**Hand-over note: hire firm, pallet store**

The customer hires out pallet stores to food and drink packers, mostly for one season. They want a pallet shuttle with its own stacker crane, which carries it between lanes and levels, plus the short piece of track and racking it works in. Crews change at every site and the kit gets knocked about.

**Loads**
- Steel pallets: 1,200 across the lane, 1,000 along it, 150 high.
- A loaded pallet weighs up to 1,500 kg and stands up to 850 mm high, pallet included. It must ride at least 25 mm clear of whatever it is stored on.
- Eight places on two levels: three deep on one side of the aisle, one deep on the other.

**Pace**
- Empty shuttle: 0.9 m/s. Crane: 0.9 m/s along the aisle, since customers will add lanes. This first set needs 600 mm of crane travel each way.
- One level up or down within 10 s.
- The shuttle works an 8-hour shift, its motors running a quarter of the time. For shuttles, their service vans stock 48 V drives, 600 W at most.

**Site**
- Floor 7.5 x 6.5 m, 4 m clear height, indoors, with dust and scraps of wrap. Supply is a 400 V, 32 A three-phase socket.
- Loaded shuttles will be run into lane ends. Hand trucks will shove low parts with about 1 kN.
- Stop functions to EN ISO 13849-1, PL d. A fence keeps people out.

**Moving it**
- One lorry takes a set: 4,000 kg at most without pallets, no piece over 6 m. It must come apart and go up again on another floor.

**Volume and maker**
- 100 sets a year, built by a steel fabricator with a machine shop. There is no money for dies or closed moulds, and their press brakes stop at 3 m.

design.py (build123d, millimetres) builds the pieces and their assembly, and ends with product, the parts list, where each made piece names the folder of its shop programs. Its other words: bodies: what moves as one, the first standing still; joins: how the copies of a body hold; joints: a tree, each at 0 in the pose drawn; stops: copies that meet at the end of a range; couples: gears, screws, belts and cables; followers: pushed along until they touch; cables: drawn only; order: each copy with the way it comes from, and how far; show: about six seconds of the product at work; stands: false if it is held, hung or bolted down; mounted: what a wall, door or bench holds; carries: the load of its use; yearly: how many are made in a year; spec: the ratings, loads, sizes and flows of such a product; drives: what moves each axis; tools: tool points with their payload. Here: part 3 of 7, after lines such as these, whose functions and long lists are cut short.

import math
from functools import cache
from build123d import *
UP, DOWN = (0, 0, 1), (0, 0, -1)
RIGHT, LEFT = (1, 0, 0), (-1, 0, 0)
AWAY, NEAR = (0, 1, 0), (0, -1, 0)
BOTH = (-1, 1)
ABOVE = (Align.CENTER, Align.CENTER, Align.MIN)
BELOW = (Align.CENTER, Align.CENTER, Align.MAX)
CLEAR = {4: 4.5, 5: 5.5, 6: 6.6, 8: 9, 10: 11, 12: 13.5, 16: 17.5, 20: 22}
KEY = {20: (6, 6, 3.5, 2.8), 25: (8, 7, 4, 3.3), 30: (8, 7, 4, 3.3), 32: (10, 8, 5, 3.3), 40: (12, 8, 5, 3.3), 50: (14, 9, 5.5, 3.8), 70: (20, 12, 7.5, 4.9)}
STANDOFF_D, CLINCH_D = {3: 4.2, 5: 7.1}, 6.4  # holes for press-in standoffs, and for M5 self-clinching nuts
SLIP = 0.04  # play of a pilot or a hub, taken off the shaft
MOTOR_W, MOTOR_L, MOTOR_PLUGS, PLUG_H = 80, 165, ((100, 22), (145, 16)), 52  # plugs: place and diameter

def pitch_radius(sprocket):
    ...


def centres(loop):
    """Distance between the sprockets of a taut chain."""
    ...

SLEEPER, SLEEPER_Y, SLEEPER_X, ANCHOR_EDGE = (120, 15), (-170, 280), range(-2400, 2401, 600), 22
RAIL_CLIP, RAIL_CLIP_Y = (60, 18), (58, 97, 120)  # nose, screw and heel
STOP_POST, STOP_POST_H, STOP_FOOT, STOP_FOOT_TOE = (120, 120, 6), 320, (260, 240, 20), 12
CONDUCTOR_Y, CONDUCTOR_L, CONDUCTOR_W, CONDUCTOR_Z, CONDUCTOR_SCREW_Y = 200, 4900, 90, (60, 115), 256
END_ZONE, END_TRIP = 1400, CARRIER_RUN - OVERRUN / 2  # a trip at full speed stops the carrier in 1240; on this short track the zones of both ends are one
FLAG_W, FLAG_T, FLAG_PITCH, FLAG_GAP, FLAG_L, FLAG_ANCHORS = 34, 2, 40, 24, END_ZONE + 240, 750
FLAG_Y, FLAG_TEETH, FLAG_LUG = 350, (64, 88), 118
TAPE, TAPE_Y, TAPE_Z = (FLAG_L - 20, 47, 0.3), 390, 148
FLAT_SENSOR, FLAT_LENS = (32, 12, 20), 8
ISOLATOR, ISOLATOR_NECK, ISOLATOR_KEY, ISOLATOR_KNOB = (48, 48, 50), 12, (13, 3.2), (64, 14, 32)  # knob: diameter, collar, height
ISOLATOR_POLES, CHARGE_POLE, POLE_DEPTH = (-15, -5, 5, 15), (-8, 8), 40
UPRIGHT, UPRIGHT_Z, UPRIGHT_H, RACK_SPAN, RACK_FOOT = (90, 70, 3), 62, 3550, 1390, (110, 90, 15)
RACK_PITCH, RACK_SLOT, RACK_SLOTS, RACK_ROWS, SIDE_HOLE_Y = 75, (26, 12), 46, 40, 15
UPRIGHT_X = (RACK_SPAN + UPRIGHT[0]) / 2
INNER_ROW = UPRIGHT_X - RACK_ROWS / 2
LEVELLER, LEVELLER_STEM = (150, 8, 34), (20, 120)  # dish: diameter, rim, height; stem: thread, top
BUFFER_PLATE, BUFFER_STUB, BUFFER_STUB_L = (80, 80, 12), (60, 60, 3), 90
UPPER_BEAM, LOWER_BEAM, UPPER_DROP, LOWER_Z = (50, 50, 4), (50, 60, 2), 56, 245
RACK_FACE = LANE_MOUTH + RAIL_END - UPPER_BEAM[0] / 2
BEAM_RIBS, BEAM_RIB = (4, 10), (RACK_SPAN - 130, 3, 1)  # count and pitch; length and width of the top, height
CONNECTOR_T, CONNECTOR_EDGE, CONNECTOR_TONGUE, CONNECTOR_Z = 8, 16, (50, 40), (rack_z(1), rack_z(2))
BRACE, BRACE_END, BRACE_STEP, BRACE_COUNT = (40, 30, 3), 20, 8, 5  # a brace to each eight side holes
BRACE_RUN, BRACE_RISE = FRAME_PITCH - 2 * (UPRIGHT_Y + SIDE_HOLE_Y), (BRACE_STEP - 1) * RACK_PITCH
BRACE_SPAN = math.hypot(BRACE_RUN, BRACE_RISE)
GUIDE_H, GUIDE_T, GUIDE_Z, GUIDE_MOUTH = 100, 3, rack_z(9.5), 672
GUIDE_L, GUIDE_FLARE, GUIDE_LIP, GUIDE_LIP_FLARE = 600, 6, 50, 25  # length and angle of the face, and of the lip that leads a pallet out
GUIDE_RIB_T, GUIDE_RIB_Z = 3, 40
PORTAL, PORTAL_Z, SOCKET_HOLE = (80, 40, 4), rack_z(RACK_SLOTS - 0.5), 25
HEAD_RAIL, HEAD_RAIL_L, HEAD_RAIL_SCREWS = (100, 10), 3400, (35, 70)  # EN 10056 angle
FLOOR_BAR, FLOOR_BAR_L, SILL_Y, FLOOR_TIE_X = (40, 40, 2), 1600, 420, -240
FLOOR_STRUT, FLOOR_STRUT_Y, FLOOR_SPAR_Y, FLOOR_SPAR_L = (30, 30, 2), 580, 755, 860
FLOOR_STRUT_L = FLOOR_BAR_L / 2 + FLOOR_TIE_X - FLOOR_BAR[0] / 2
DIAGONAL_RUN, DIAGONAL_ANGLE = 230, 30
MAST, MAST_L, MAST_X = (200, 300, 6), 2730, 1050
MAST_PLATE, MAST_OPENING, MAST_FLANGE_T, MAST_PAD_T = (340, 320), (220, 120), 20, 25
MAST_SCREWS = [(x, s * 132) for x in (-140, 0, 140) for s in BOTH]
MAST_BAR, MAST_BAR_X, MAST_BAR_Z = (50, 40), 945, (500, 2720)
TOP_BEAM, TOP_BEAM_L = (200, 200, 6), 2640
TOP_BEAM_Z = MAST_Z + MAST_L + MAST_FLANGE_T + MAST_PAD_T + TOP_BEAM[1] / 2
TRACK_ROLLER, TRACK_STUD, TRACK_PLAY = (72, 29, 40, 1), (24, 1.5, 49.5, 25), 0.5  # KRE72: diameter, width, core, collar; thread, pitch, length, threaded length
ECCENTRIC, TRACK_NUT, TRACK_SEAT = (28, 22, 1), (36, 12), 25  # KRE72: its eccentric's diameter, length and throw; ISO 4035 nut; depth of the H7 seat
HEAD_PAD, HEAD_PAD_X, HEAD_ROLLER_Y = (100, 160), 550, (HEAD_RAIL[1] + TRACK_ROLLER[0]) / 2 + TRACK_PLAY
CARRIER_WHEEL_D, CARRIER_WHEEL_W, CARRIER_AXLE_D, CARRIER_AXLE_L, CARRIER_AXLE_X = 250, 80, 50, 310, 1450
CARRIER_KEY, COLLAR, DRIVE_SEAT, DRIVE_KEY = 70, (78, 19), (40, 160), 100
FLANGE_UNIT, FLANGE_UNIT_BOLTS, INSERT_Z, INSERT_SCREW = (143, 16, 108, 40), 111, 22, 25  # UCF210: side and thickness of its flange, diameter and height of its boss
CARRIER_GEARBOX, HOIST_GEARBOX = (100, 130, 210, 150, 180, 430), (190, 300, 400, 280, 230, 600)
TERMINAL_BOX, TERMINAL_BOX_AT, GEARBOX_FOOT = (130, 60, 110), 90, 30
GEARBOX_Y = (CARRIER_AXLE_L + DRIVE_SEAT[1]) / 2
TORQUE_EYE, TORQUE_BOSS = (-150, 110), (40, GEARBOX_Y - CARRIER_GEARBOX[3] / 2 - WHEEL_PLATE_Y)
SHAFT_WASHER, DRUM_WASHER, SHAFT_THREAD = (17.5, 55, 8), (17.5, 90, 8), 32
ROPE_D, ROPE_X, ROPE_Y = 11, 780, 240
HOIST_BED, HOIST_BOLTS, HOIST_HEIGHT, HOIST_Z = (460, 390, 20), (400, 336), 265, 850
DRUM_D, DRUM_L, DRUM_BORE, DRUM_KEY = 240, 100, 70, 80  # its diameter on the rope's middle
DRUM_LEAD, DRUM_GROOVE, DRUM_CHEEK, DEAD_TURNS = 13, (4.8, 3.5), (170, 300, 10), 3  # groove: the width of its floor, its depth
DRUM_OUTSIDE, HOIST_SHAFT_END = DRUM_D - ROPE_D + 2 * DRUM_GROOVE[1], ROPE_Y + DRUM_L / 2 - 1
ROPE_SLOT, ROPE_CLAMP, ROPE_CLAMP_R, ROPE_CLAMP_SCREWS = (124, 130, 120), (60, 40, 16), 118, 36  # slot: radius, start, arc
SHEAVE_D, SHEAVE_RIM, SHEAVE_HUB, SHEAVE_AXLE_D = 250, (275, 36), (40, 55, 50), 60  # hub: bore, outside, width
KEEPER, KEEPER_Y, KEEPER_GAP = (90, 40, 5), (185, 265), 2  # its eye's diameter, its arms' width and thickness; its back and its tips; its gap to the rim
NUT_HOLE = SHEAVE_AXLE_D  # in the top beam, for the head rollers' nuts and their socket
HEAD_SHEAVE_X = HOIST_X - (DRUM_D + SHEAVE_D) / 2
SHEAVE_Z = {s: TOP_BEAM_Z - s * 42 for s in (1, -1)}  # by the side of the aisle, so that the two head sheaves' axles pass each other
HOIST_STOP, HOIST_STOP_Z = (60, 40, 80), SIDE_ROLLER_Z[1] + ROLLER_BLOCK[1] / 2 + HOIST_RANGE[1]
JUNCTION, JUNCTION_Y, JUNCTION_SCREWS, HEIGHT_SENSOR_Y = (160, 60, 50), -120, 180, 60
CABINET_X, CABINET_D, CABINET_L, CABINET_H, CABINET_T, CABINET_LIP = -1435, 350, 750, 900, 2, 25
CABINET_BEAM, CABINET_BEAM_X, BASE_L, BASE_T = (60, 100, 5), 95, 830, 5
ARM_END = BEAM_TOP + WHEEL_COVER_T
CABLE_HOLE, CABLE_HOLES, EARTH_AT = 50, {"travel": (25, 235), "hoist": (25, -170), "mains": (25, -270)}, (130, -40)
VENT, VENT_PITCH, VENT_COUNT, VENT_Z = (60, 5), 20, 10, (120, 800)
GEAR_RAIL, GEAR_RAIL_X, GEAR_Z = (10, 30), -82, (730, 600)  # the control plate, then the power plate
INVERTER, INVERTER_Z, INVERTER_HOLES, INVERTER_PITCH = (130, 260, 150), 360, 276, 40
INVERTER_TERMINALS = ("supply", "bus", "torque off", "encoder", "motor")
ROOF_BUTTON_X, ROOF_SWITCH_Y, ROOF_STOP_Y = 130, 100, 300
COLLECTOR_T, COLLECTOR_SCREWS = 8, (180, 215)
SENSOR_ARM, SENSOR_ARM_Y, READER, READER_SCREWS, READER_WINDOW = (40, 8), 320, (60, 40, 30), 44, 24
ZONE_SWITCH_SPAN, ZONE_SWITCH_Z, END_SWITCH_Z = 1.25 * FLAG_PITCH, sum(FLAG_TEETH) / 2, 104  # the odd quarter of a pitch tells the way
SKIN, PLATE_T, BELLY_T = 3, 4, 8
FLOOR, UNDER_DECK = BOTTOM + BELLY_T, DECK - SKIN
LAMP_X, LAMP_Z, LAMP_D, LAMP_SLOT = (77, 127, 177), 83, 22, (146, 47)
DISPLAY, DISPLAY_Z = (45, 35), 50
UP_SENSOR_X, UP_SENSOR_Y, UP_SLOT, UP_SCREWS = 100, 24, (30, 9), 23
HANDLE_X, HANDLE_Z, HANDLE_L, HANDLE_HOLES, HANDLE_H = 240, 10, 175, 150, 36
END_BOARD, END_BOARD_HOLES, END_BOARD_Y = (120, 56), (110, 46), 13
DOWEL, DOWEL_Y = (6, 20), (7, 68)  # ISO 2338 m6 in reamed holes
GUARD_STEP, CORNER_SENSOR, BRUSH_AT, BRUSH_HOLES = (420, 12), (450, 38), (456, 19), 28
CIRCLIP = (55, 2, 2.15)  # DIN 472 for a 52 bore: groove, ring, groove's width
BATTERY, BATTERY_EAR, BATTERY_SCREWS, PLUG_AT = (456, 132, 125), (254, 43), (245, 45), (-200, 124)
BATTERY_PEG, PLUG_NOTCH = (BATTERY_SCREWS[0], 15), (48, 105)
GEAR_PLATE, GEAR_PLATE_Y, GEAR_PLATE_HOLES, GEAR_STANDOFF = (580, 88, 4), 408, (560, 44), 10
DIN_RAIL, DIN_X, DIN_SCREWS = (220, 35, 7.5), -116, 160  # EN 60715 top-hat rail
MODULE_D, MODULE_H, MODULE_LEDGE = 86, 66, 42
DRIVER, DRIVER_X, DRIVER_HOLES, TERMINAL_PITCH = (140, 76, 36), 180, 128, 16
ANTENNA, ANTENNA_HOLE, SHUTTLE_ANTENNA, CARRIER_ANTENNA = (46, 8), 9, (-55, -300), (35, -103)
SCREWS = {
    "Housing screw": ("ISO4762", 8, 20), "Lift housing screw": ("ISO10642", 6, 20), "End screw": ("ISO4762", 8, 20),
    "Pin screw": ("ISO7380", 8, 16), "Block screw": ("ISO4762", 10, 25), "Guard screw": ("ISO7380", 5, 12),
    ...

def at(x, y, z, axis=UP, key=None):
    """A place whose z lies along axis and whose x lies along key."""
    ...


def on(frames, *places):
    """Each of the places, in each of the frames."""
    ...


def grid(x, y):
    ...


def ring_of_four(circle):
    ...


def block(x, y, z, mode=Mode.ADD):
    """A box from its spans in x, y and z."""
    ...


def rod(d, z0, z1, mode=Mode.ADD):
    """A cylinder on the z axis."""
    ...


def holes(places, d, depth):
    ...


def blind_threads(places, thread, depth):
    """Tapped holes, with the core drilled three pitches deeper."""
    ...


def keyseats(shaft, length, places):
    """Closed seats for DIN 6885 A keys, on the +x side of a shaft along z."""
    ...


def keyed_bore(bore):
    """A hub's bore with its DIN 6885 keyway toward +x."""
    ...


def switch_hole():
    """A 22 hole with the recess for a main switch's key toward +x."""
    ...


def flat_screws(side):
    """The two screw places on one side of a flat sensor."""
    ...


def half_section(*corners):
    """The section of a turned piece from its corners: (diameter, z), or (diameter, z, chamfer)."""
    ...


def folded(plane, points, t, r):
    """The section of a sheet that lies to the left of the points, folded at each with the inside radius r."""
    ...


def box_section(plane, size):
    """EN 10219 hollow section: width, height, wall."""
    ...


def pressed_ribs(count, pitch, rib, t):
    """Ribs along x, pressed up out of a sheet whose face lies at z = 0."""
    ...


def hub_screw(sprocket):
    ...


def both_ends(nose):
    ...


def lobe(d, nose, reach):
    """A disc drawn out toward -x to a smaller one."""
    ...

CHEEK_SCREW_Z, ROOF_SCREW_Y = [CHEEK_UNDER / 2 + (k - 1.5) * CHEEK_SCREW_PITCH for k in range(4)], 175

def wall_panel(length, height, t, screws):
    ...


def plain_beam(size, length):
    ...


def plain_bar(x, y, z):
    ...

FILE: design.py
@cache
def make_drive_axle():
    """The gearmotor hangs on its long end"""
    half, seat = CARRIER_AXLE_L / 2, DRIVE_SEAT[0] - SLIP
    end = half + DRIVE_SEAT[1] - 1
    with BuildPart() as axle:
        revolve(half_section((0, -half), (CARRIER_AXLE_D, -half, 1), (CARRIER_AXLE_D, half, 1), (seat, half), (seat, end, 1), (0, end)), Axis.Z)
        extrude(keyseats(CARRIER_AXLE_D, CARRIER_KEY, [0]), 10, mode=Mode.SUBTRACT)
        extrude(keyseats(DRIVE_SEAT[0], DRIVE_KEY, [GEARBOX_Y]), 10, mode=Mode.SUBTRACT)
        blind_threads([at(0, 0, end)], 16, SHAFT_THREAD)
    return axle.part


@cache
def make_carrier_wheel():
    bore = CARRIER_AXLE_D + SLIP
    with BuildPart() as wheel:
        revolve(half_section((bore, 0, 1), (CARRIER_WHEEL_D, 0, 3), (CARRIER_WHEEL_D, CARRIER_WHEEL_W, 3), (bore, CARRIER_WHEEL_W, 1)), Axis.Z)
        extrude(keyed_bore(CARRIER_AXLE_D), CARRIER_WHEEL_W, mode=Mode.SUBTRACT)
    return wheel.part


@cache
def make_torque_boss():
    """The gearmotor's torque arm is screwed to it"""
    d, length = TORQUE_BOSS
    with BuildPart() as boss:
        rod(d, 0, length)
        blind_threads([at(0, 0, length)], 16, SHAFT_THREAD)
    return boss.part


@cache
def make_shaft_washer():
    return make_washer(*SHAFT_WASHER)


@cache
def make_mast():
    return plain_beam(MAST, MAST_L)


def mast_plate(t, hole):
    with BuildPart() as plate:
        with BuildSketch():
            RectangleRounded(*MAST_PLATE, 15)
            RectangleRounded(*MAST_OPENING, 30, mode=Mode.SUBTRACT)
        extrude(amount=t)
        holes(MAST_SCREWS, hole, t)
    return plate.part


@cache
def make_mast_flange():
    """On each end of a mast"""
    return mast_plate(MAST_FLANGE_T, CLEAR[16])


@cache
def make_mast_pad():
    """On the bottom and the top beam, tapped for a mast's flange"""
    return mast_plate(MAST_PAD_T, 16)


@cache
def make_guide_bar():
    """The carriage's rollers run on its face and on its inner edge."""
    return plain_bar(*MAST_BAR, MAST_BAR_Z[1] - MAST_BAR_Z[0])


@cache
def make_hoist_stop():
    return plain_bar(*HOIST_STOP)


# Each rope's head sheave, then the one from which it falls; z points away from the beam
SHEAVE_AXLES = [at(x, 0, z, (0, s, 0)) for s, z in SHEAVE_Z.items() for x in (HEAD_SHEAVE_X, s * ROPE_X + SHEAVE_D / 2)]


@cache
def make_top_beam():
    """The sheaves' axles pass through both its walls, and a socket reaches the head rollers' nuts from below"""
    with BuildPart() as beam:
        extrude(box_section(Plane.YZ, TOP_BEAM), TOP_BEAM_L / 2, both=True)
        holes(on([Pos(0, 0, -TOP_BEAM_Z)], *SHEAVE_AXLES), SHEAVE_AXLE_D, TOP_BEAM[0])
        holes(grid(2 * HEAD_PAD_X, 2 * HEAD_ROLLER_Y), NUT_HOLE, TOP_BEAM[1])
    return beam.part


@cache
def make_sheave_axle():
    back, seat = -TOP_BEAM[0] / 2 - 10, SHEAVE_HUB[0] - SLIP
    shoulder, end = ROPE_Y - SHEAVE_HUB[2] / 2, ROPE_Y + SHEAVE_HUB[2] / 2 - 1
    with BuildPart() as axle:
        revolve(half_section((0, back), (SHEAVE_AXLE_D, back, 1), (SHEAVE_AXLE_D, shoulder, 3), (seat, shoulder), (seat, end, 1), (0, end)), Axis.Z)
        blind_threads([at(0, 0, end)], 16, SHAFT_THREAD)
    return axle.part


@cache
def make_rope_keeper():
    """Its two fingers reach over a sheave's rim where the rope runs on and off, and keep a slack rope in the groove"""
    (eye, width, t), (back, tip) = KEEPER, KEEPER_Y
    reach = SHEAVE_RIM[0] / 2 + KEEPER_GAP + t
    with BuildPart() as keeper:
        rod(eye, back, back + t)
        for plane in (Plane.XZ, Plane.YZ):
            extrude(folded(plane, [(0, back), (reach, back), (reach, tip)], t, t), width / 2, both=True)
        holes([(0, 0, back)], SHEAVE_AXLE_D, t)
    return keeper.part


@cache
def make_hoist_bed():
    """On the back of the right mast, tapped for the gearmotor's feet"""
    with BuildPart() as bed:
        with BuildSketch():
            RectangleRounded(*HOIST_BED[:2], 15)
        extrude(amount=HOIST_BED[2])
        holes(grid(*HOIST_BOLTS), 16, HOIST_BED[2])
    return bed.part


@cache
def make_drum_blank():
    half = DRUM_L / 2
    with BuildPart() as blank:
        revolve(half_section((DRUM_BORE, -half, 1), (DRUM_OUTSIDE, -half, 1), (DRUM_OUTSIDE, half, 1), (DRUM_BORE, half, 1)), Axis.Z)
    return blank.part


@cache
def make_drum():
    """The rope lies in one layer, in a right-handed groove: three dead turns, and two for the lift"""
    root, floor, flank = (DRUM_D - ROPE_D) / 2, DRUM_GROOVE[0] / 2, DRUM_GROOVE[1] + 0.3
    turns = math.ceil(DRUM_L / 2 / DRUM_LEAD + 0.5)
    with BuildPart() as groove:
        with BuildLine():
            Helix(DRUM_LEAD, DRUM_LEAD, root)
        with BuildSketch(Plane.XZ):
            Polygon((root, -floor), (root + flank, -floor - flank), (root + flank, floor + flank), (root, floor), align=None)
        sweep(is_frenet=True)
    with BuildPart() as drum:
        add(make_drum_blank(), rotation=(0, 0, 90))
        for k in range(-turns, turns):
            add(Pos(0, 0, k * DRUM_LEAD) * groove.part, mode=Mode.SUBTRACT)
        extrude(keyed_bore(DRUM_BORE), DRUM_L, both=True, mode=Mode.SUBTRACT)
    return drum.part


ROPE_CLAMP_AT = at(0, -ROPE_CLAMP_R, DRUM_CHEEK[2], UP, NEAR)


@cache
def make_drum_cheek():
    """Welded to a drum's end along its bore. The rope's end goes out through the slot, and is clamped to its face"""
    (bore, outside, t), (radius, start, arc) = DRUM_CHEEK, ROPE_SLOT
    with BuildPart() as cheek:
        with BuildSketch():
            Circle(outside / 2)
            Circle(bore / 2, mode=Mode.SUBTRACT)
            with BuildLine(mode=Mode.PRIVATE):
                middle = CenterArc((0, 0), radius, start, arc)
            SlotArc(middle, ROPE_D + 5, mode=Mode.SUBTRACT)
        extrude(amount=t)
        holes(on([ROPE_CLAMP_AT], *[Pos(s * ROPE_CLAMP_SCREWS / 2, 0) for s in BOTH]), 10, t)
    return cheek.part


@cache
def make_drum_washer():
    return make_washer(*DRUM_WASHER)


@cache
def make_collector_arm():
    with BuildPart() as arm:
        block((COLLECTOR_SCREWS[0] - 15, ARM_END), (-30, 30), (0, COLLECTOR_T))
        holes([(z, 0) for z in COLLECTOR_SCREWS], CLEAR[6], COLLECTOR_T)
    return arm.part


@cache
def make_sensor_arm():
    """Hangs under the cabinet; the code reader looks through it, and the zone switches and the end switch screw into it. Its x runs up"""
    width, t = SENSOR_ARM
    with BuildPart() as arm:
        block((ZONE_SWITCH_Z, ARM_END), (-width / 2, width / 2), (0, t))
        block((ZONE_SWITCH_Z - 15, ZONE_SWITCH_Z + 15), (-ZONE_SWITCH_SPAN / 2 - 15, ZONE_SWITCH_SPAN / 2 + 15), (0, t))
        holes([(END_SWITCH_Z, 0), *[(ZONE_SWITCH_Z, s * ZONE_SWITCH_SPAN / 2) for s in BOTH]], 12, t)
        holes([(TAPE_Z, 0)], READER_WINDOW, t)
        holes([(TAPE_Z + s * READER_SCREWS / 2, 0) for s in BOTH], CLEAR[4], t)
    return arm.part


# The cabinet, from the middle of its floor; +x points away from the mast
WALL_X, ROOF_Z = CABINET_D / 2 - CABINET_T, CABINET_H - CABINET_T
WALL_SCREW_Y, WALL_SCREW_Z = CABINET_L / 2 - 14, (40, 322, 604, CABINET_H - 14)
CABINET_SCREWS = [(s * WALL_SCREW_Y, z) for s in BOTH for z in WALL_SCREW_Z] + [(s * ROOF_SCREW_Y, WALL_SCREW_Z[-1]) for s in BOTH]

BASE_SCREW_Y = (BASE_L + CABINET_L) / 4
ROOF_SWITCH = at(ROOF_BUTTON_X, -ROOF_SWITCH_Y, 0, UP, AWAY)
ROOF_BUTTONS = [Pos(ROOF_BUTTON_X, y) for y in (-ROOF_STOP_Y, ROOF_STOP_Y, ROOF_SWITCH_Y)]  # a stop button toward each side of the aisle, and the power button


@cache
def make_cabinet_beam():
    with BuildPart() as beam:
        extrude(box_section(Plane.XZ, CABINET_BEAM), BASE_L / 2, both=True)
        holes([(0, s * BASE_SCREW_Y, CABINET_BEAM[1] / 2) for s in BOTH], 6, CABINET_BEAM[2])
    return beam.part


@cache
def make_base_plate():
    with BuildPart() as plate:
        Box(CABINET_D, BASE_L, BASE_T, align=BELOW)
        holes(grid(2 * CABINET_BEAM_X, 2 * BASE_SCREW_Y), CLEAR[6], BASE_T)
        holes(CABLE_HOLES.values(), CABLE_HOLE, BASE_T)
        holes([EARTH_AT], 6, BASE_T)
    return plate.part


@cache
def make_cabinet_end():
    """Air comes in by the lower slots, and leaves by the upper"""
    with BuildPart() as wall:
        extrude(folded(Plane.XY, [(WALL_X, -CABINET_LIP), (WALL_X, 0), (-WALL_X, 0), (-WALL_X, -CABINET_LIP)], CABINET_T, CABINET_T), ROOF_Z, dir=UP)
        holes([at(s * WALL_X, WALL_SCREW_Y - CABINET_L / 2, z, RIGHT) for s in BOTH for z in WALL_SCREW_Z], CLINCH_D, CABINET_T)
        with BuildSketch(Plane.XZ):
            with Locations(*[(0, z) for z in VENT_Z]):
                with GridLocations(VENT_PITCH, 0, VENT_COUNT, 1):
                    SlotOverall(*VENT, rotation=90)
        extrude(amount=CABINET_T, mode=Mode.SUBTRACT)
    return wall.part


@cache
def make_cabinet_roof():
    """Takes the mains switch, the buttons and the antenna"""
    with BuildPart() as roof:
        extrude(folded(Plane.XZ, [(WALL_X, -CABINET_LIP), (WALL_X, 0), (-WALL_X, 0), (-WALL_X, -CABINET_LIP)], CABINET_T, CABINET_T), CABINET_L / 2 - CABINET_LIP - 1, both=True)
        Box(2 * WALL_X - 4 * CABINET_T, CABINET_L, CABINET_T, align=BELOW)
        holes([at(s * WALL_X, t * ROOF_SCREW_Y, WALL_SCREW_Z[-1] - CABINET_H, RIGHT) for s in BOTH for t in BOTH], CLINCH_D, CABINET_T)
        holes(ROOF_BUTTONS, LAMP_D + 0.5, CABINET_T)
        holes([CARRIER_ANTENNA], ANTENNA_HOLE, CABINET_T)
        extrude(ROOF_SWITCH * switch_hole(), -CABINET_T, mode=Mode.SUBTRACT)
    return roof.part


@cache
def make_cabinet_panel():
    return wall_panel(CABINET_L, CABINET_H, CABINET_T, CABINET_SCREWS)


@cache
def make_gear_rail():
    """Carries one end of both gear plates, and an inverter"""
    heights = [z + s * GEAR_PLATE_HOLES[1] / 2 for z in GEAR_Z for s in BOTH] + [INVERTER_Z + s * INVERTER_HOLES / 2 for s in BOTH]
    with BuildPart() as rail:
        Box(*GEAR_RAIL, ROOF_Z, align=ABOVE)
        holes([at(GEAR_RAIL[0] / 2, 0, z, RIGHT) for z in heights], 5, GEAR_RAIL[0])
    return rail.part


# ---------------------------------------------------------------- aisle track and racking

@cache
def make_sleeper():
    """Tapped for two rail clips and a hanger of the conductor rail"""
    width, t = SLEEPER
    with BuildPart() as sleeper:
        block((-width / 2, width / 2), SLEEPER_Y, (0, t))
        holes([(s * (width / 2 - ANCHOR_EDGE), y - s * ANCHOR_EDGE) for s, y in zip(BOTH, SLEEPER_Y)], CLEAR[12], t)
        holes([(0, s * RAIL_CLIP_Y[1]) for s in BOTH], 12, t)
        holes([(0, CONDUCTOR_SCREW_Y)], 5, t)
    return sleeper.part


@cache
def make_stop_post():
    """Its x runs up"""
    with BuildPart() as post:
        extrude(box_section(Plane.YZ, STOP_POST), STOP_POST_H, dir=RIGHT)
    return post.part


@cache
def make_buffer_stub():
    """Holds an aisle buffer off its post, so that the carrier's foot rollers pass under it through the whole stroke"""
    with BuildPart() as stub:
        extrude(box_section(Plane.XY, BUFFER_STUB), BUFFER_STUB_L)
    return stub.part


@cache
def make_stop_foot():
    length, width, t = STOP_FOOT
    with BuildPart() as foot:
        with BuildSketch():
            RectangleRounded(length, width, 10)
        extrude(amount=t)
        holes(grid(length - 60, width - 60), CLEAR[16], t)
    return foot.part


def floor_angle(height):
    """Its leg looks toward -y, over its foot."""
    with BuildPart() as angle:
        extrude(folded(Plane.YZ, [(-FLAG_W, 0), (FLAG_T, 0), (FLAG_T, height)], FLAG_T, FLAG_T), FLAG_L / 2, both=True)
        holes([(k * FLAG_ANCHORS, -FLAG_W / 2) for k in (-1, 0, 1)], CLEAR[8], FLAG_T)
    return angle.part


@cache
def make_zone_flag():
    """Its teeth give the carrier's safety relay speed and way through the two zone switches, and a lug at each end damps the end switch"""
    root, tip = FLAG_TEETH
    with BuildPart() as flag:
        add(floor_angle(FLAG_LUG))
        block((-END_TRIP, END_TRIP), (0, FLAG_T), (tip, FLAG_LUG), Mode.SUBTRACT)
        with Locations((0, 0, root)):
            with GridLocations(FLAG_PITCH, 0, FLAG_L // FLAG_PITCH - 1, 1):
                Box(FLAG_GAP, 2 * FLAG_T, tip - root, align=ABOVE, mode=Mode.SUBTRACT)
    return flag.part


@cache
def make_tape_carrier():
    return floor_angle(TAPE_Z + 30)


@cache
def make_upper_beam():
    return plain_beam(UPPER_BEAM, RACK_SPAN)


@cache
def make_lower_beam():
    (width, height, t), (count, pitch) = LOWER_BEAM, BEAM_RIBS
    with BuildPart() as beam:
        extrude(folded(Plane.YZ, [(height / 2, -width / 2), (height / 2, 0), (-height / 2, 0), (-height / 2, -width / 2)], t, t), RACK_SPAN / 2, both=True)
        pressed_ribs(count, pitch, BEAM_RIB, t)
    return beam.part


@cache
def make_beam_connector():
    """Its tongue is welded to a lower beam's end, and it is bolted to the upright's face."""
    (lap, tongue), side = CONNECTOR_TONGUE, RACK_SPAN / 2 - INNER_ROW
    low, high = (z - LOWER_Z for z in CONNECTOR_Z)
    with BuildPart() as plate:
        block((side, CONNECTOR_EDGE), (low - CONNECTOR_EDGE, high + CONNECTOR_EDGE), (-CONNECTOR_T / 2, CONNECTOR_T / 2))
        block((side - lap, side), (-tongue / 2, tongue / 2), (-CONNECTOR_T / 2, CONNECTOR_T / 2))
        holes([(0, low), (0, high)], 8, CONNECTOR_T)
    return plate.part


@cache
def make_upright():
    """Slots and round holes alternate in its face; the holes in its sides take the braces."""
    w, d, t = UPRIGHT
    with BuildPart() as upright:
        extrude(folded(Plane.XY, [(-w / 2, d / 2), (-w / 2, -d / 2), (w / 2, -d / 2), (w / 2, d / 2)], t, t), UPRIGHT_H, dir=UP)
        with BuildSketch(Plane.XZ.offset(d / 2)):
            with Locations((0, UPRIGHT_H / 2)):
                with GridLocations(RACK_ROWS, RACK_PITCH, 2, RACK_SLOTS):
                    SlotOverall(*RACK_SLOT, rotation=90)
                with GridLocations(RACK_ROWS, RACK_PITCH, 2, RACK_SLOTS + 1):
                    Circle(CLEAR[8] / 2)
        extrude(amount=-t, mode=Mode.SUBTRACT)
        with BuildSketch(Plane.YZ):
            with Locations((SIDE_HOLE_Y, UPRIGHT_H / 2)):
                with GridLocations(0, RACK_PITCH, 1, RACK_SLOTS):
                    Circle(CLEAR[10] / 2)
        extrude(amount=w / 2, both=True, mode=Mode.SUBTRACT)
    return upright.part


def brace_channel(span):
    w, h, t = BRACE
    with BuildPart() as brace:
        extrude(folded(Plane.YZ, [(-w / 2, h), (-w / 2, 0), (w / 2, 0), (w / 2, h)], t, t), span / 2 + BRACE_END, both=True)
        holes([(s * span / 2, 0) for s in BOTH], CLEAR[10], t)
    return brace.part


@cache
def make_brace():
    """A diagonal between two uprights on one side of a lane."""
    return brace_channel(BRACE_SPAN)


@cache
def make_level_brace():
    return brace_channel(BRACE_RUN)


# The back of a pallet guide, from the upright's face: mouth, throat and the lip's end
GUIDE_THROAT = GUIDE_MOUTH - GUIDE_L * math.tan(math.radians(GUIDE_FLARE))
GUIDE_BACK = [(GUIDE_MOUTH, 0), (GUIDE_THROAT, GUIDE_L), (GUIDE_THROAT + GUIDE_LIP * math.tan(math.radians(GUIDE_LIP_FLARE)), GUIDE_L + GUIDE_LIP)]
GUIDE_SCREWS = [at(UPRIGHT_X + x, -GUIDE_T, z, NEAR) for x, z in grid(RACK_ROWS, RACK_PITCH)]


@cache
def make_pallet_guide():
    """A short flared plate at the lane's mouth, which centres the pallet; its tab is screwed to the upright's face."""
    with BuildPart() as guide:
        extrude(folded(Plane.XY, [(UPRIGHT_X + UPRIGHT[0] / 2, 0), *GUIDE_BACK], GUIDE_T, GUIDE_T), GUIDE_H / 2, both=True)
        holes(GUIDE_SCREWS, CLEAR[8], GUIDE_T)
    return guide.part


@cache
def make_guide_rib():
    """Two behind a pallet guide make a channel of it, and prop it on the back of the upright"""
    (mouth, throat, _), side, back = (Vector(corner) for corner in GUIDE_BACK), RACK_SPAN / 2 - 0.5, UPRIGHT[1] + 0.5
    clear, heel = (throat - mouth).normalized() * 2 * GUIDE_T, UPRIGHT_X + UPRIGHT[0] / 2
    root, tip = mouth + clear, throat - clear
    with BuildPart() as rib:
        with BuildSketch():
            Polygon(root, (side, root.Y), (side, back), (heel, back), (heel, back + 20), tip + (20, 0), tip, align=None)
        extrude(amount=GUIDE_RIB_T / 2, both=True)
    return rib.part


@cache
def make_rack_foot():
    """Closes an upright's lower end, and is tapped for the levelling foot."""
    with BuildPart() as foot:
        with BuildSketch():
            RectangleRounded(*RACK_FOOT[:2], 6)
        extrude(amount=-RACK_FOOT[2])
        Hole(LEVELLER_STEM[0] / 2)
    return foot.part


@cache
def make_portal_tie():
    """Spans the aisle between the tops of two uprights, and carries the head rail on its lower wall; a socket reaches the screws through the upper one"""
    with BuildPart() as tie:
        extrude(box_section(Plane.XZ, PORTAL), RACK_FACE - CONNECTOR_T, both=True)
        holes([(0, y, -PORTAL[1] / 2) for y in HEAD_RAIL_SCREWS], CLEAR[10], PORTAL[2])
        holes([(0, y, PORTAL[1] / 2) for y in HEAD_RAIL_SCREWS], SOCKET_HOLE, PORTAL[2])
    return tie.part


@cache
def make_portal_plate():
    with BuildPart() as plate:
        with BuildSketch():
            RectangleRounded(PORTAL[0] + 20, RACK_PITCH + 2 * CONNECTOR_EDGE, 5)
        extrude(amount=CONNECTOR_T)
        holes(grid(RACK_ROWS, RACK_PITCH), 8, CONNECTOR_T)
    return plate.part


@cache
def make_head_rail():
    """The carrier's head rollers run on both faces of its hanging leg"""
    (leg, t), length = HEAD_RAIL, (-HEAD_RAIL_L / 2, HEAD_RAIL_L / 2)
    with BuildPart() as rail:
        block(length, (0, leg), (0, t))
        block(length, (0, t), (0, leg))
        holes([(s * UPRIGHT_X, y + t / 2) for s in BOTH for y in HEAD_RAIL_SCREWS], CLEAR[10], t)
    return rail.part


@cache
def make_floor_bar():
    """The sill along the aisle, and the tie that runs from it under the lane."""
    return plain_beam(FLOOR_BAR, FLOOR_BAR_L)


@cache
def make_floor_strut():
    return plain_beam(FLOOR_STRUT, FLOOR_STRUT_L)


@cache
def make_floor_spar():
    return plain_beam(FLOOR_STRUT, FLOOR_SPAR_L)


DIAGONAL_L = DIAGONAL_RUN / math.cos(math.radians(DIAGONAL_ANGLE))


@cache
def make_floor_diagonal():
    """Mitred to the strut at its origin, and to the tie at its other end."""
    with BuildPart() as diagonal:
        extrude(box_section(Plane.YZ, FLOOR_STRUT), 2 * DIAGONAL_L, both=True)
        split(bisect_by=Plane((0, 0, 0), z_dir=Vector(AWAY).rotate(Axis.Z, -DIAGONAL_ANGLE)))
        split(bisect_by=Plane((DIAGONAL_L, 0, 0), z_dir=Vector(LEFT).rotate(Axis.Z, -DIAGONAL_ANGLE)))
    return diagonal.part


# ---------------------------------------------------------------- bought parts

def hexagon(across_flats):
    with BuildSketch() as section:
        RegularPolygon(across_flats / 2, 6, major_radius=False)
    return section.sketch


@cache
def make_screw(name):
    standard, d, length = SCREWS[name]
    tip = [(0, -length), (d, -length, min(0.12 * d, 0.6))]
    cap, dome = {4: 7, 5: 8.5, 6: 10, 8: 13, 10: 16}.get(d, 5.5), {8: 14, 10: 17.5}.get(d, 1.9 * d)
    if standard == "ISO4017":
        across_flats, height = {6: (10, 4), 8: (13, 5.3), 10: (16, 6.4), 12: (18, 7.5), 14: (21, 8.8), 16: (24, 10)}[d]
        with BuildPart() as bolt:
            revolve(half_section(*tip, (d, 0), (0, 0)), Axis.Z)
            extrude(hexagon(across_flats), height)
        return bolt.part
    head = {"ISO4762": [(d, 0), (cap, 0), (cap, d, 0.1 * d), (0, d)],
            "ISO7380": [(d, 0), (dome, 0), (dome, 0.08 * d), (0.88 * dome, 0.24 * d), (0.45 * dome, 0.55 * d), (0, 0.55 * d)],
            "ISO10642": [(d, -0.62 * d), (2.24 * d, 0), (0, 0)],
            "ISO4026": [(d, 0), (0, 0)]}[standard]
    top = head[-1][1]
    with BuildPart() as screw:
        revolve(half_section(*tip, *head), Axis.Z)
        extrude(Pos(0, 0, top) * hexagon((0.75 if standard == "ISO4762" else 0.55) * d), -0.4 * d, mode=Mode.SUBTRACT)
    return screw.part


@cache
def make_nut(thread, across_flats, height):
    with BuildPart() as nut:
        extrude(hexagon(across_flats), height)
        Hole(thread / 2)
    return nut.part


@cache
def make_washer(bore, outside, thick):
    with BuildPart() as washer:
        rod(outside, 0, thick)
        Hole(bore / 2)
    return washer.part


@cache
def make_collar():
    """Two halves, drawn together by two M8 screws."""
    outside, width = COLLAR
    with BuildPart() as collar:
        rod(outside, -width, 0)
        Hole(CARRIER_AXLE_D / 2)
        with Locations(*[at(12, s * 33, -width / 2, RIGHT) for s in BOTH]):
            Cylinder(6.5, outside, align=ABOVE, mode=Mode.SUBTRACT)
    return collar.part


@cache
def make_dowel():
    d, length = DOWEL
    with BuildPart() as dowel:
        revolve(half_section((0, 0), (d, 0, 0.6), (d, length, 0.6), (0, length)), Axis.Z)
    return dowel.part


@cache
def make_clinch_nut():
    with BuildPart() as nut:
        revolve(half_section((5, -0.9), (CLINCH_D, -0.9), (CLINCH_D, 0), (8.7, 0), (8.7, 2), (5, 2)), Axis.Z)
    return nut.part


@cache
def make_standoff(thread, length):
    with BuildPart() as standoff:
        rod(STANDOFF_D[thread], 0, length)
        Hole(thread / 2)
    return standoff.part


@cache
def make_key(shaft, length):
    """DIN 6885 A, lying in its seat on the +x side of the shaft."""
    with BuildPart() as key:
        extrude(keyseats(shaft, length, [0]), KEY[shaft][1])
    return key.part


@cache
def make_inner_ring(bearing):
    """Its raceway lies between two shoulders."""
    bore, outside, width = bearing
    race, land = bore + 0.32 * (outside - bore), width / 5
    with BuildPart() as ring:
        revolve(half_section((bore, 0, 0.6), (race, 0), (race, land), (race - 3, land), (race - 3, width - land), (race, width - land), (race, width), (bore, width, 0.6)), Axis.Z)
    return ring.part


@cache
def make_outer_ring(bearing):
    """With the balls or rollers, and both seals."""
    bore, outside, width = bearing
    race, seal, land = bore + 0.32 * (outside - bore) + 0.1, outside - 0.25 * (outside - bore), width / 5 + 0.05
    with BuildPart() as ring:
        revolve(half_section((race, 0.3), (seal, 0.3), (seal, 0), (outside, 0, 0.6), (outside, width, 0.6), (seal, width), (seal, width - 0.3), (race, width - 0.3),
                             (race, width - land), (race - 3, width - land), (race - 3, land), (race, land)), Axis.Z)
    return ring.part


@cache
def make_circlip():
    with BuildPart() as clip:
        with BuildSketch():
            Circle(CIRCLIP[0] / 2)
            with Locations((0.8, 0)):
                Circle(23.6, mode=Mode.SUBTRACT)
            Rectangle(CIRCLIP[0], 12, align=(Align.MIN, Align.CENTER), mode=Mode.SUBTRACT)
        extrude(amount=-CIRCLIP[1])
    return clip.part


@cache
def make_sprocket(sprocket):
    """The first row of teeth lies about z = 0 and the hub points to +z; a gap and the keyway face +x."""
    (_, roller, _, width, *_, rows), teeth, bore, hub, length = sprocket
    radius, seat = pitch_radius(sprocket), roller / 2 + 0.05
    flank = (radius - seat * math.cos(math.radians(55)), seat * math.sin(math.radians(55)))
    tip = Vector(radius + 0.3 * roller, 0).rotate(Axis.Z, 155 / teeth)
    with BuildSketch() as gap:
        with Locations((radius, 0)):
            Circle(seat)
        Polygon(flank, (flank[0], -flank[1]), (tip.X, -tip.Y), (tip.X + 3, -tip.Y), (tip.X + 3, tip.Y), (tip.X, tip.Y), align=None)
    with BuildPart() as wheel:
        with BuildSketch(*[Plane.XY.offset(z) for z in rows]):
            Circle(radius + 0.3 * roller - 0.1)
            with PolarLocations(0, teeth):
                add(gap.sketch, mode=Mode.SUBTRACT)
        extrude(amount=width / 2, both=True)
        rod(hub, rows[-1], rows[-1] + length - width / 2)
        extrude(keyed_bore(bore), length, both=True, mode=Mode.SUBTRACT)
        holes([at(hub / 2, 0, hub_screw(sprocket), RIGHT)], 6, hub / 2)
    return wheel.part


def chain_run(loop):
    """The rollers of a loop whose driven sprocket stands at the origin with a gap toward +y; and the angle of one gap of the pinion, which stands on +x."""
    large, small, links = loop
    span, r0, r1 = centres(loop), pitch_radius(large), pitch_radius(small)
    lean = math.degrees(math.asin((r0 - r1) / span))
    wraps = small[1] * (180 - 2 * lean) / 360, large[1] * (180 + 2 * lean) / 360
    free = (links - sum(wraps)) / 2
    spot = lambda x, r, angle: Vector(x, 0) + Vector(r, 0).rotate(Axis.Z, angle)
    rollers, gaps = [], []
    for link in range(links):
        s = (link - lean * large[1] / 360) % links
        if s < free:
            rollers.append(spot(0, r0, 90 - lean) * (1 - s / free) + spot(span, r1, 90 - lean) * (s / free))
        elif (s := s - free) < wraps[0]:
            gaps.append(90 - lean - s * 360 / small[1])
            rollers.append(spot(span, r1, gaps[-1]))
        elif (s := s - wraps[0]) < free:
            rollers.append(spot(span, r1, lean - 90) * (1 - s / free) + spot(0, r0, lean - 90) * (s / free))
        else:
            rollers.append(spot(0, r0, lean - 90 - (s - free) * 360 / large[1]))
    return rollers, gaps[0]


@cache
def make_chain(loop):
    """Straight-sided roller chain, as one closed piece."""
    large, small, _ = loop
    _, roller, inner, _, height, outer, pin, rows = large[0]
    span, r0, r1 = centres(loop), pitch_radius(large), pitch_radius(small)
    with BuildPart() as chain:
        faces = [outer / 2, *[z + s * inner / 2 for z in rows for s in (1, -1)], rows[-1] - outer / 2]
        for top, bottom in zip(faces[::2], faces[1::2]):
            with BuildSketch(Plane.XY.offset(bottom)):
                add(Rot(0, 0, 180) * lobe(2 * r0 + height, 2 * r1 + height, span))
                add(Rot(0, 0, 180) * lobe(2 * r0 - height, 2 * r1 - height, span), mode=Mode.SUBTRACT)
            extrude(amount=top - bottom)
        with Locations(*[spot + Vector(0, 0, rows[-1] / 2) for spot in chain_run(loop)[0]]):
            Cylinder(roller / 2, inner + 1 - rows[-1])
            Cylinder(pin / 2, outer + 2.4 - rows[-1])
    return chain.part


@cache
def make_gearmotor(gearbox):
    """Planetary stages, adapter, servo motor, brake and encoder, with the power and encoder plugs toward -y."""
    flange, length, pilot, circle, thread, shaft, *_ = gearbox
    end = -length - MOTOR_L
    square = lambda z, side: Pos(0, 0, z) * chamfer(Rectangle(side, side, mode=Mode.PRIVATE).vertices(), 0.08 * side)
    sections = square(0, flange), square(35 - length, flange), square(-length, MOTOR_W), square(end + 68, MOTOR_W)
    with BuildPart() as unit:
        rod(pilot, 0, 3)
        extrude(sections[0], -20)
        rod(flange - 2, -20, 35 - length)
        for z in range(-50, 50 - length, -32):
            rod(flange + 2, z, z + 1, Mode.SUBTRACT)
            rod(flange - 4, z, z + 1)
        extrude(sections[1], -35)
        extrude(sections[2], 70 - MOTOR_L)
        rod(MOTOR_W - 4, end + 70, end + 68)
        extrude(sections[3], -38)
        rod(MOTOR_W - 12, end + 30, end)
        for z, d in MOTOR_PLUGS:
            with Locations(at(0, 0, -length - z, NEAR)):
                Cylinder(d / 2, PLUG_H + 10, align=ABOVE)
        rod(shaft + 10.1, -8, 3, Mode.SUBTRACT)
        rod(shaft + 25.1, -45.1, -7.9, Mode.SUBTRACT)
        holes(ring_of_four(circle), thread, 18)
    return unit.part


@cache
def make_output(gearbox):
    """The planet carrier with its keyed shaft."""
    *_, shaft, length, _ = gearbox
    with BuildPart() as output:
        revolve(half_section((0, -45), (shaft + 25, -45), (shaft + 25, -8), (shaft + 10, -8), (shaft + 10, 3), (shaft, 3), (shaft, length, 1), (0, length)), Axis.Z)
        extrude(keyseats(shaft, length - 12, [length / 2 + 1]), KEY[shaft][1])
    return output.part


@cache
def make_stud(thread, length, height, core, collar):
    """The stud of a cam follower or guide roller; its shoulder is at z = 0."""
    with BuildPart() as stud:
        revolve(half_section((0, -length), (thread, -length, 0.6), (thread, 0), (core + 4, 0), (core + 4, collar), (core, collar), (core, collar + height),
                             (core + 4, collar + height), (core + 4, collar + height + 1), (0, collar + height + 1)), Axis.Z)
        extrude(Pos(0, 0, collar + height + 1) * hexagon(6), -5, mode=Mode.SUBTRACT)
    return stud.part


@cache
def make_track_stud():
    """Turning it in its seat sets the roller's play on the track, and its nut locks it."""
    d, length, throw = ECCENTRIC
    with BuildPart() as stud:
        add(make_stud(TRACK_STUD[0], TRACK_STUD[2], *TRACK_ROLLER[1:]))
        with Locations((throw, 0)):
            rod(d - SLIP, -length, 0)
    return stud.part


@cache
def make_roller(d, height, core, collar):
    with BuildPart() as roller:
        revolve(half_section((core + 0.06, collar + 0.05), (d, collar + 0.05, d / 40), (d, collar + height - 0.05, d / 40), (core + 0.06, collar + height - 0.05)), Axis.Z)
    return roller.part


@cache
def make_handle():
    half, leg = HANDLE_L / 2, HANDLE_L - HANDLE_HOLES
    with BuildPart() as handle:
        with BuildSketch(Plane.XZ):
            RectangleRounded(HANDLE_L, 2 * HANDLE_H, 18)
            RectangleRounded(HANDLE_L - 2 * leg, 2 * HANDLE_H - 26, 10, mode=Mode.SUBTRACT)
        extrude(amount=11, both=True)
        fillet(handle.edges().filter_by(lambda e: abs(e.center().Y) > 10), 5)
        block((-half, half), (-11, 11), (-HANDLE_H, 0), Mode.SUBTRACT)
        holes([(s * HANDLE_HOLES / 2, 0) for s in BOTH], 6, 14)
    return handle.part


@cache
def make_towing_eye():
    """DIN 580 M12."""
    with BuildPart() as eye:
        revolve(half_section((0, -20.5), (12, -20.5, 0.6), (12, 0), (30, 0), (30, 4), (18, 11), (0, 11)), Axis.Z)
        with Locations(at(0, 0, 27.5, RIGHT)):
            Torus(21, 6)
    return eye.part


@cache
def make_lamp_body():
    """Metal body of a 22 mm pilot lamp or button (IEC 60947-5-1), with its plug."""
    with BuildPart() as body:
        revolve(half_section((0, -42), (18, -42), (18, -26), (LAMP_D, -26), (LAMP_D, 0), (30, 0), (30, 1.5), (26, 3), (23, 3), (23, 1), (0, 1)), Axis.Z)
    return body.part


@cache
def make_lens(height):
    with BuildPart() as lens:
        rod(23, 1, height)
        fillet(lens.edges().sort_by(Axis.Z)[-1], 1.5)
    return lens.part


@cache
def make_display():
    """Two seven-segment digits; its back is at z = 0."""
    top = END_BOARD_Y - 1
    with BuildPart() as display:
        Box(DISPLAY[0] - 1, DISPLAY[1] - 1, top, align=ABOVE)
        with BuildSketch(Plane.XY.offset(top)):
            with GridLocations(20, 0, 2, 1):
                with GridLocations(0, 12, 1, 3):
                    Rectangle(9, 2.4)
                with GridLocations(12.4, 12, 2, 2):
                    Rectangle(2.4, 9)
        extrude(amount=-0.5, mode=Mode.SUBTRACT)
    return display.part


@cache
def make_flat_sensor():
    """Its lens is at the origin, and looks toward +z."""
    length, width, depth = FLAT_SENSOR
    with BuildPart() as sensor:
        block((-FLAT_LENS, length - FLAT_LENS), (-width / 2, width / 2), (-depth, 0))
        Hole(4, 0.5)
        holes(flat_screws(1), CLEAR[4], width)
    return sensor.part


def pole_terminal(x, side):
    return at(x, side * (ISOLATOR[1] / 2 - 2), -POLE_DEPTH, (0, side, 0))


@cache
def make_main_switch():
    """Its shoulder lies at z = 0, behind the sheet; the main poles' terminals face +y, those of the third pole -y."""
    with BuildPart() as switch:
        Box(*ISOLATOR, align=BELOW)
        fillet(switch.edges().filter_by(Axis.Z), 4)
        rod(LAMP_D, 0, ISOLATOR_NECK)
        block((0, ISOLATOR_KEY[0] - 0.3), (-1.5, 1.5), (0, 1.8))
        with Locations(*[pole_terminal(x, 1) for x in ISOLATOR_POLES], *[pole_terminal(x, -1) for x in CHARGE_POLE]):
            Cylinder(4, 2, align=ABOVE, mode=Mode.SUBTRACT)
    return switch.part


@cache
def make_switch_knob():
    """Its collar screws on the switch's neck and clamps the sheet; the hole in its grip takes a padlock."""
    d, collar, height = ISOLATOR_KNOB
    with BuildPart() as knob:
        revolve(half_section((LAMP_D, 0), (d, 0), (d, collar, 3), (0, collar), (0, ISOLATOR_NECK - 1), (LAMP_D, ISOLATOR_NECK - 1)), Axis.Z)
        with BuildSketch(Plane.XY.offset(collar)):
            SlotOverall(d - 8, 14)
        extrude(amount=height - collar)
        holes([at(d / 4, 0, (collar + height) / 2, AWAY)], 8, d / 2)
    return knob.part


@cache
def make_up_sensor():
    with BuildPart() as sensor:
        Box(2 * UP_SCREWS + 12, 20, 14, align=BELOW)
        with BuildSketch():
            SlotOverall(UP_SLOT[0] - 1, UP_SLOT[1] - 1)
        extrude(amount=PLATE_T - 0.2)
        holes([(s * UP_SCREWS, 0) for s in BOTH], 4, 10)
    return sensor.part


BARREL_L = 42


@cache
def make_barrel_sensor():
    """M12 x 1; its face is at z = 0."""
    with BuildPart() as sensor:
        revolve(half_section((0, -BARREL_L), (7, -BARREL_L), (10, 6 - BARREL_L), (12, 6 - BARREL_L), (12, 0, 0.8), (0, 0)), Axis.Z)
    return sensor.part


@cache
def make_gland():
    with BuildPart() as gland:
        revolve(half_section((0, -8), (12, -8), (12, 5.5), (16.7, 5.5), (16.7, 17), (12, 22), (0, 22)), Axis.Z)
        extrude(hexagon(15), 3.5)
        Hole(3.25)
    return gland.part


@cache
def make_brush():
    with BuildPart() as brush:
        block((-21, 21), (-6, 6), (-9, 0))
        block((-20, 20), (0.5 - BRUSH_AT[1], -6), (-7, -2))
        holes([(s * BRUSH_HOLES / 2, 0) for s in BOTH], 4, 9)
    return brush.part


@cache
def make_battery():
    """Its socket stands on top, at the rear edge; one ear has a hole for the tray's peg."""
    (length, depth, height), (ear, seat), floor, (x, z) = BATTERY, BATTERY_EAR, FLOOR + SKIN, PLUG_AT
    top = floor + height
    with BuildPart() as battery:
        block((-length / 2, length / 2), (-depth / 2, depth / 2), (floor, top))
        fillet(battery.edges().filter_by(Axis.Y), 5)
        block((-ear, ear), (6 - depth / 2, depth / 2 - 6), (seat, seat + 3))
        for s in BOTH:
            block((s * 50, s * 170), (-10, 10), (top, top + 20))
            block((s * 60, s * 160), (-10, 10), (top, top + 16), Mode.SUBTRACT)
        block((x - 21, x + 21), (depth / 2 - 40, depth / 2), (top, top + 20))
        block((x - 18.5, x + 18.5), (depth / 2 - 18, depth / 2), (z - 8, z + 8), Mode.SUBTRACT)
        holes([(s * BATTERY_SCREWS[0], t * BATTERY_SCREWS[1], seat) for s in BOTH for t in BOTH], CLEAR[5], 4)
        holes([(*BATTERY_PEG, seat)], STANDOFF_D[5] + 1, 4)
    return battery.part


@cache
def make_battery_plug():
    with BuildPart() as plug:
        block((-18.5, 18.5), (-18, 30), (-8, 8))
        holes([at(s * 8, 30, 0, AWAY) for s in BOTH], 9, 2)
    return plug.part


@cache
def make_din_rail():
    length, width, height = DIN_RAIL
    with BuildPart() as rail:
        with BuildSketch(Plane.YZ):
            half = [(13.5, 0), (13.5, height - 1), (width / 2, height - 1), (width / 2, height), (12.5, height), (12.5, 1)]
            Polygon(*half, *[(-y, z) for y, z in reversed(half)], align=None)
        extrude(amount=length / 2, both=True)
        holes([(s * DIN_SCREWS / 2, 0) for s in BOTH], CLEAR[4], 1)
    return rail.part


@cache
def make_module(width):
    """A housing for the 35 rail, with a row of screw terminals on each ledge; z = 0 is the rail's top."""
    with BuildPart() as module:
        block((0, width - 0.4), (-MODULE_D / 2, MODULE_D / 2), (-4, MODULE_LEDGE))
        block((0, width - 0.4), (-24, 24), (MODULE_LEDGE, MODULE_H))
        block((4, width - 4.4), (-16, 16), (MODULE_H - 1, MODULE_H), Mode.SUBTRACT)
        block((0, width), (-DIN_RAIL[1] / 2, DIN_RAIL[1] / 2), (-1, 0), Mode.SUBTRACT)
        block((0, width), (0.7 - DIN_RAIL[1] / 2, DIN_RAIL[1] / 2 - 0.7), (-4, 0), Mode.SUBTRACT)
        holes([(x + 4.3, s * 34, MODULE_LEDGE) for x in range(0, width, 9) for s in BOTH], 4.5, 2)
    return module.part


@cache
def make_finned_unit(terminals):
    """A driver or the charger, with its terminals in a row on top; the charger's are in, remote on and out."""
    length, depth, height = DRIVER
    with BuildPart() as driver:
        Box(length, depth, 2, align=ABOVE)
        Box(length - 24, depth, height, align=ABOVE)
        with Locations((0, -18, height)):
            with GridLocations(8, 0, 13, 1):
                Box(4, 40, 8, align=BELOW, mode=Mode.SUBTRACT)
        with Locations((0, 22, height)):
            with GridLocations(TERMINAL_PITCH, 0, terminals, 1):
                Box(TERMINAL_PITCH - 2, 16, 9, align=ABOVE)
        holes([(s * DRIVER_HOLES / 2, 0) for s in BOTH], CLEAR[4], 2)
    return driver.part


@cache
def make_inverter():
    """Its terminals stand in a column on its front."""
    width, height, depth = INVERTER
    with BuildPart() as inverter:
        Box(width, INVERTER_HOLES + 16, 3, align=ABOVE)
        Box(*INVERTER, align=ABOVE)
        with Locations((0, 0, 8)):
            with GridLocations(12, 0, 10, 1):
                Box(8, height, 45, align=ABOVE, mode=Mode.SUBTRACT)
        with Locations((0, 0, depth)):
            with GridLocations(0, INVERTER_PITCH, 1, len(INVERTER_TERMINALS)):
                Box(width - 30, 20, 9, align=ABOVE)
        holes([(0, s * INVERTER_HOLES / 2) for s in BOTH], CLEAR[5], 3)
    return inverter.part


@cache
def make_junction_box():
    with BuildPart() as box:
        Box(*JUNCTION, align=ABOVE)
        fillet(box.edges().filter_by(Axis.Z), 5)
        Box(JUNCTION_SCREWS + 14, 20, 3, align=ABOVE)
        holes([(s * JUNCTION_SCREWS / 2, 0) for s in BOTH], CLEAR[5], 3)
    return box.part


@cache
def make_code_reader():
    """Its window looks toward +z, and its cable leaves toward +x."""
    with BuildPart() as reader:
        Box(*READER, align=BELOW)
        fillet(reader.edges().filter_by(Axis.Z), 3)
        Hole(READER_WINDOW / 2 - 2, 1)
        holes([(s * READER_SCREWS / 2, 0) for s in BOTH], 4, 10)
    return reader.part


@cache
def make_tape(size):
    with BuildPart() as tape:
        Box(*size, align=ABOVE)
    return tape.part

@cache
def make_duct(size):
    w, length, h = size
    with BuildPart() as duct:
        Box(w, length, h, align=ABOVE)
        block((1.5 - w / 2, w / 2 - 1.5), (-length / 2, length / 2), (1.5, h - 1.5), Mode.SUBTRACT)
    return duct.part


@cache
def make_flange_bearing():
    """UCF210; its back lies at z = 0."""
    side, flange, boss, height = FLANGE_UNIT
    with BuildPart() as housing:
        with BuildSketch():
            RectangleRounded(side, side, 16)
        extrude(amount=flange)
        revolve(half_section((0, 0), (boss, 0), (boss, height, 5), (0, height)), Axis.Z)
        Hole(63.1 / 2)
        rod(74.1, INSERT_Z - 8.05, INSERT_Z + 8.05, Mode.SUBTRACT)
        holes(grid(FLANGE_UNIT_BOLTS, FLANGE_UNIT_BOLTS), 16, flange)
    return housing.part


@cache
def make_bearing_insert():
    with BuildPart() as insert:
        rod(63, -19, 32.6)
        rod(74, -8, 8)
        Hole(CARRIER_AXLE_D / 2)
        holes([at(0, -31.5, INSERT_SCREW, NEAR)], 6, 8)
    return insert.part


def bevel_gearmotor(gearbox, journal):
    """Gear case, ribbed motor, and the cowl over brake, encoder and fan. The shaft lies along z, the motor toward +x, its terminal box toward +y."""
    back, front, height, width, d, length = gearbox
    box_start, box_top = front + TERMINAL_BOX_AT, d / 2 + TERMINAL_BOX[1]
    with BuildPart() as unit:
        block((-back, front), (-height / 2, height / 2), (-width / 2, width / 2))
        fillet(unit.edges().filter_by(Axis.Z).group_by(Axis.X)[0], height / 3)
        fillet(unit.edges().filter_by(Axis.Z).group_by(Axis.X)[-1], 12)
        rod(journal + 50, -width / 2 - 3, width / 2 + 3)
        with Locations(at(front, 0, 0, RIGHT)):
            rod(d, 0, 20)
            rod(d, length / 2, length - 15)
            rod(d - 30, 0, length)
        with BuildSketch(Plane.YZ.offset(front + 40)):
            with PolarLocations(d / 2 - 12, 24):
                Rectangle(20, 5)
        extrude(amount=length / 2 - 50)
        block((box_start, box_start + TERMINAL_BOX[0]), (0, box_top), (-TERMINAL_BOX[2] / 2, TERMINAL_BOX[2] / 2))
        Hole((journal + 0.1) / 2)
        rod(journal + 20.1, 19.95 - width / 2, width / 2 - 19.95, Mode.SUBTRACT)
    return unit.part


@cache
def make_carrier_gearmotor():
    """With its torque arm, whose eye has a rubber bush."""
    eye, face = Vector(TORQUE_EYE), -CARRIER_GEARBOX[3] / 2
    with BuildPart() as unit:
        add(bevel_gearmotor(CARRIER_GEARBOX, SHAFT_WASHER[1]))
        with BuildSketch(Plane.XY.offset(face)):
            SlotCenterPoint(eye * 0.7, eye, TORQUE_BOSS[0] + 10)
        extrude(amount=GEARBOX_FOOT)
        holes([(*TORQUE_EYE, face)], CLEAR[16], GEARBOX_FOOT)
    return unit.part


@cache
def make_carrier_output():
    """The hollow shaft, with its wheel."""
    (bore, length), journal, wheel = DRIVE_SEAT, SHAFT_WASHER[1], CARRIER_GEARBOX[3] / 2 - 20
    with BuildPart() as output:
        revolve(half_section((bore, -length / 2, 1), (journal, -length / 2), (journal, length / 2), (bore, length / 2, 1)), Axis.Z)
        rod(journal + 20, -wheel, wheel)
        extrude(keyed_bore(bore), length, both=True, mode=Mode.SUBTRACT)
    return output.part


HOIST_FEET = [at(x, HOIST_HEIGHT - GEARBOX_FOOT, z, NEAR) for x, z in grid(*HOIST_BOLTS)]


@cache
def make_hoist_gearmotor():
    """Its feet lie toward +y."""
    (length, width, _), (back, *_, case, _, _) = HOIST_BED, HOIST_GEARBOX
    with BuildPart() as unit:
        add(bevel_gearmotor(HOIST_GEARBOX, DRUM_WASHER[1]))
        block((30 - back, back), (back / 2, HOIST_HEIGHT), (20 - case / 2, case / 2 - 20))
        block((5 - length / 2, length / 2 - 5), (HOIST_HEIGHT - GEARBOX_FOOT, HOIST_HEIGHT), (5 - width / 2, width / 2 - 5))
        holes(HOIST_FEET, CLEAR[16], GEARBOX_FOOT)
    return unit.part


@cache
def make_hoist_output():
    """The shaft with its wheel, and a keyed end for a drum on each side."""
    journal, wheel, shoulder, end = DRUM_WASHER[1], HOIST_GEARBOX[3] / 2 - 20, ROPE_Y - DRUM_L / 2, HOIST_SHAFT_END
    with BuildPart() as output:
        revolve(half_section(*both_ends([(journal + 20, wheel), (journal, wheel), (journal, shoulder), (DRUM_BORE - SLIP, shoulder), (DRUM_BORE - SLIP, end, 1)])), Axis.Z)
        extrude(keyseats(DRUM_BORE, DRUM_KEY, [-ROPE_Y, ROPE_Y]), KEY[DRUM_BORE][1])
        holes([(0, 0, s * end) for s in BOTH], 16, SHAFT_THREAD)
    return output.part


@cache
def make_sheave():
    """With its bearing's outer ring and rollers."""
    (rim, width), (_, race, hub) = SHEAVE_RIM, SHEAVE_HUB
    seat = 0.54 * ROPE_D
    middle = (SHEAVE_D - ROPE_D) / 2 + seat
    half = [(rim, width / 2, 1), (rim - 70, width / 2), (rim - 80, 10), (race + 60, 10), (race + 50, hub / 2 - 2), (race + 0.1, hub / 2 - 2), (race + 0.1, 15.05), (race + 8.1, 15.05)]
    with BuildPart() as sheave:
        revolve(half_section(*half, *[(c[0], -c[1], *c[2:]) for c in reversed(half)]), Axis.Z)
        with BuildSketch(Plane.XZ):
            with Locations((middle + 30, 0)):
                add(lobe(2 * seat + 23, 2 * seat, 30))
        revolve(axis=Axis.Z, mode=Mode.SUBTRACT)
    return sheave.part
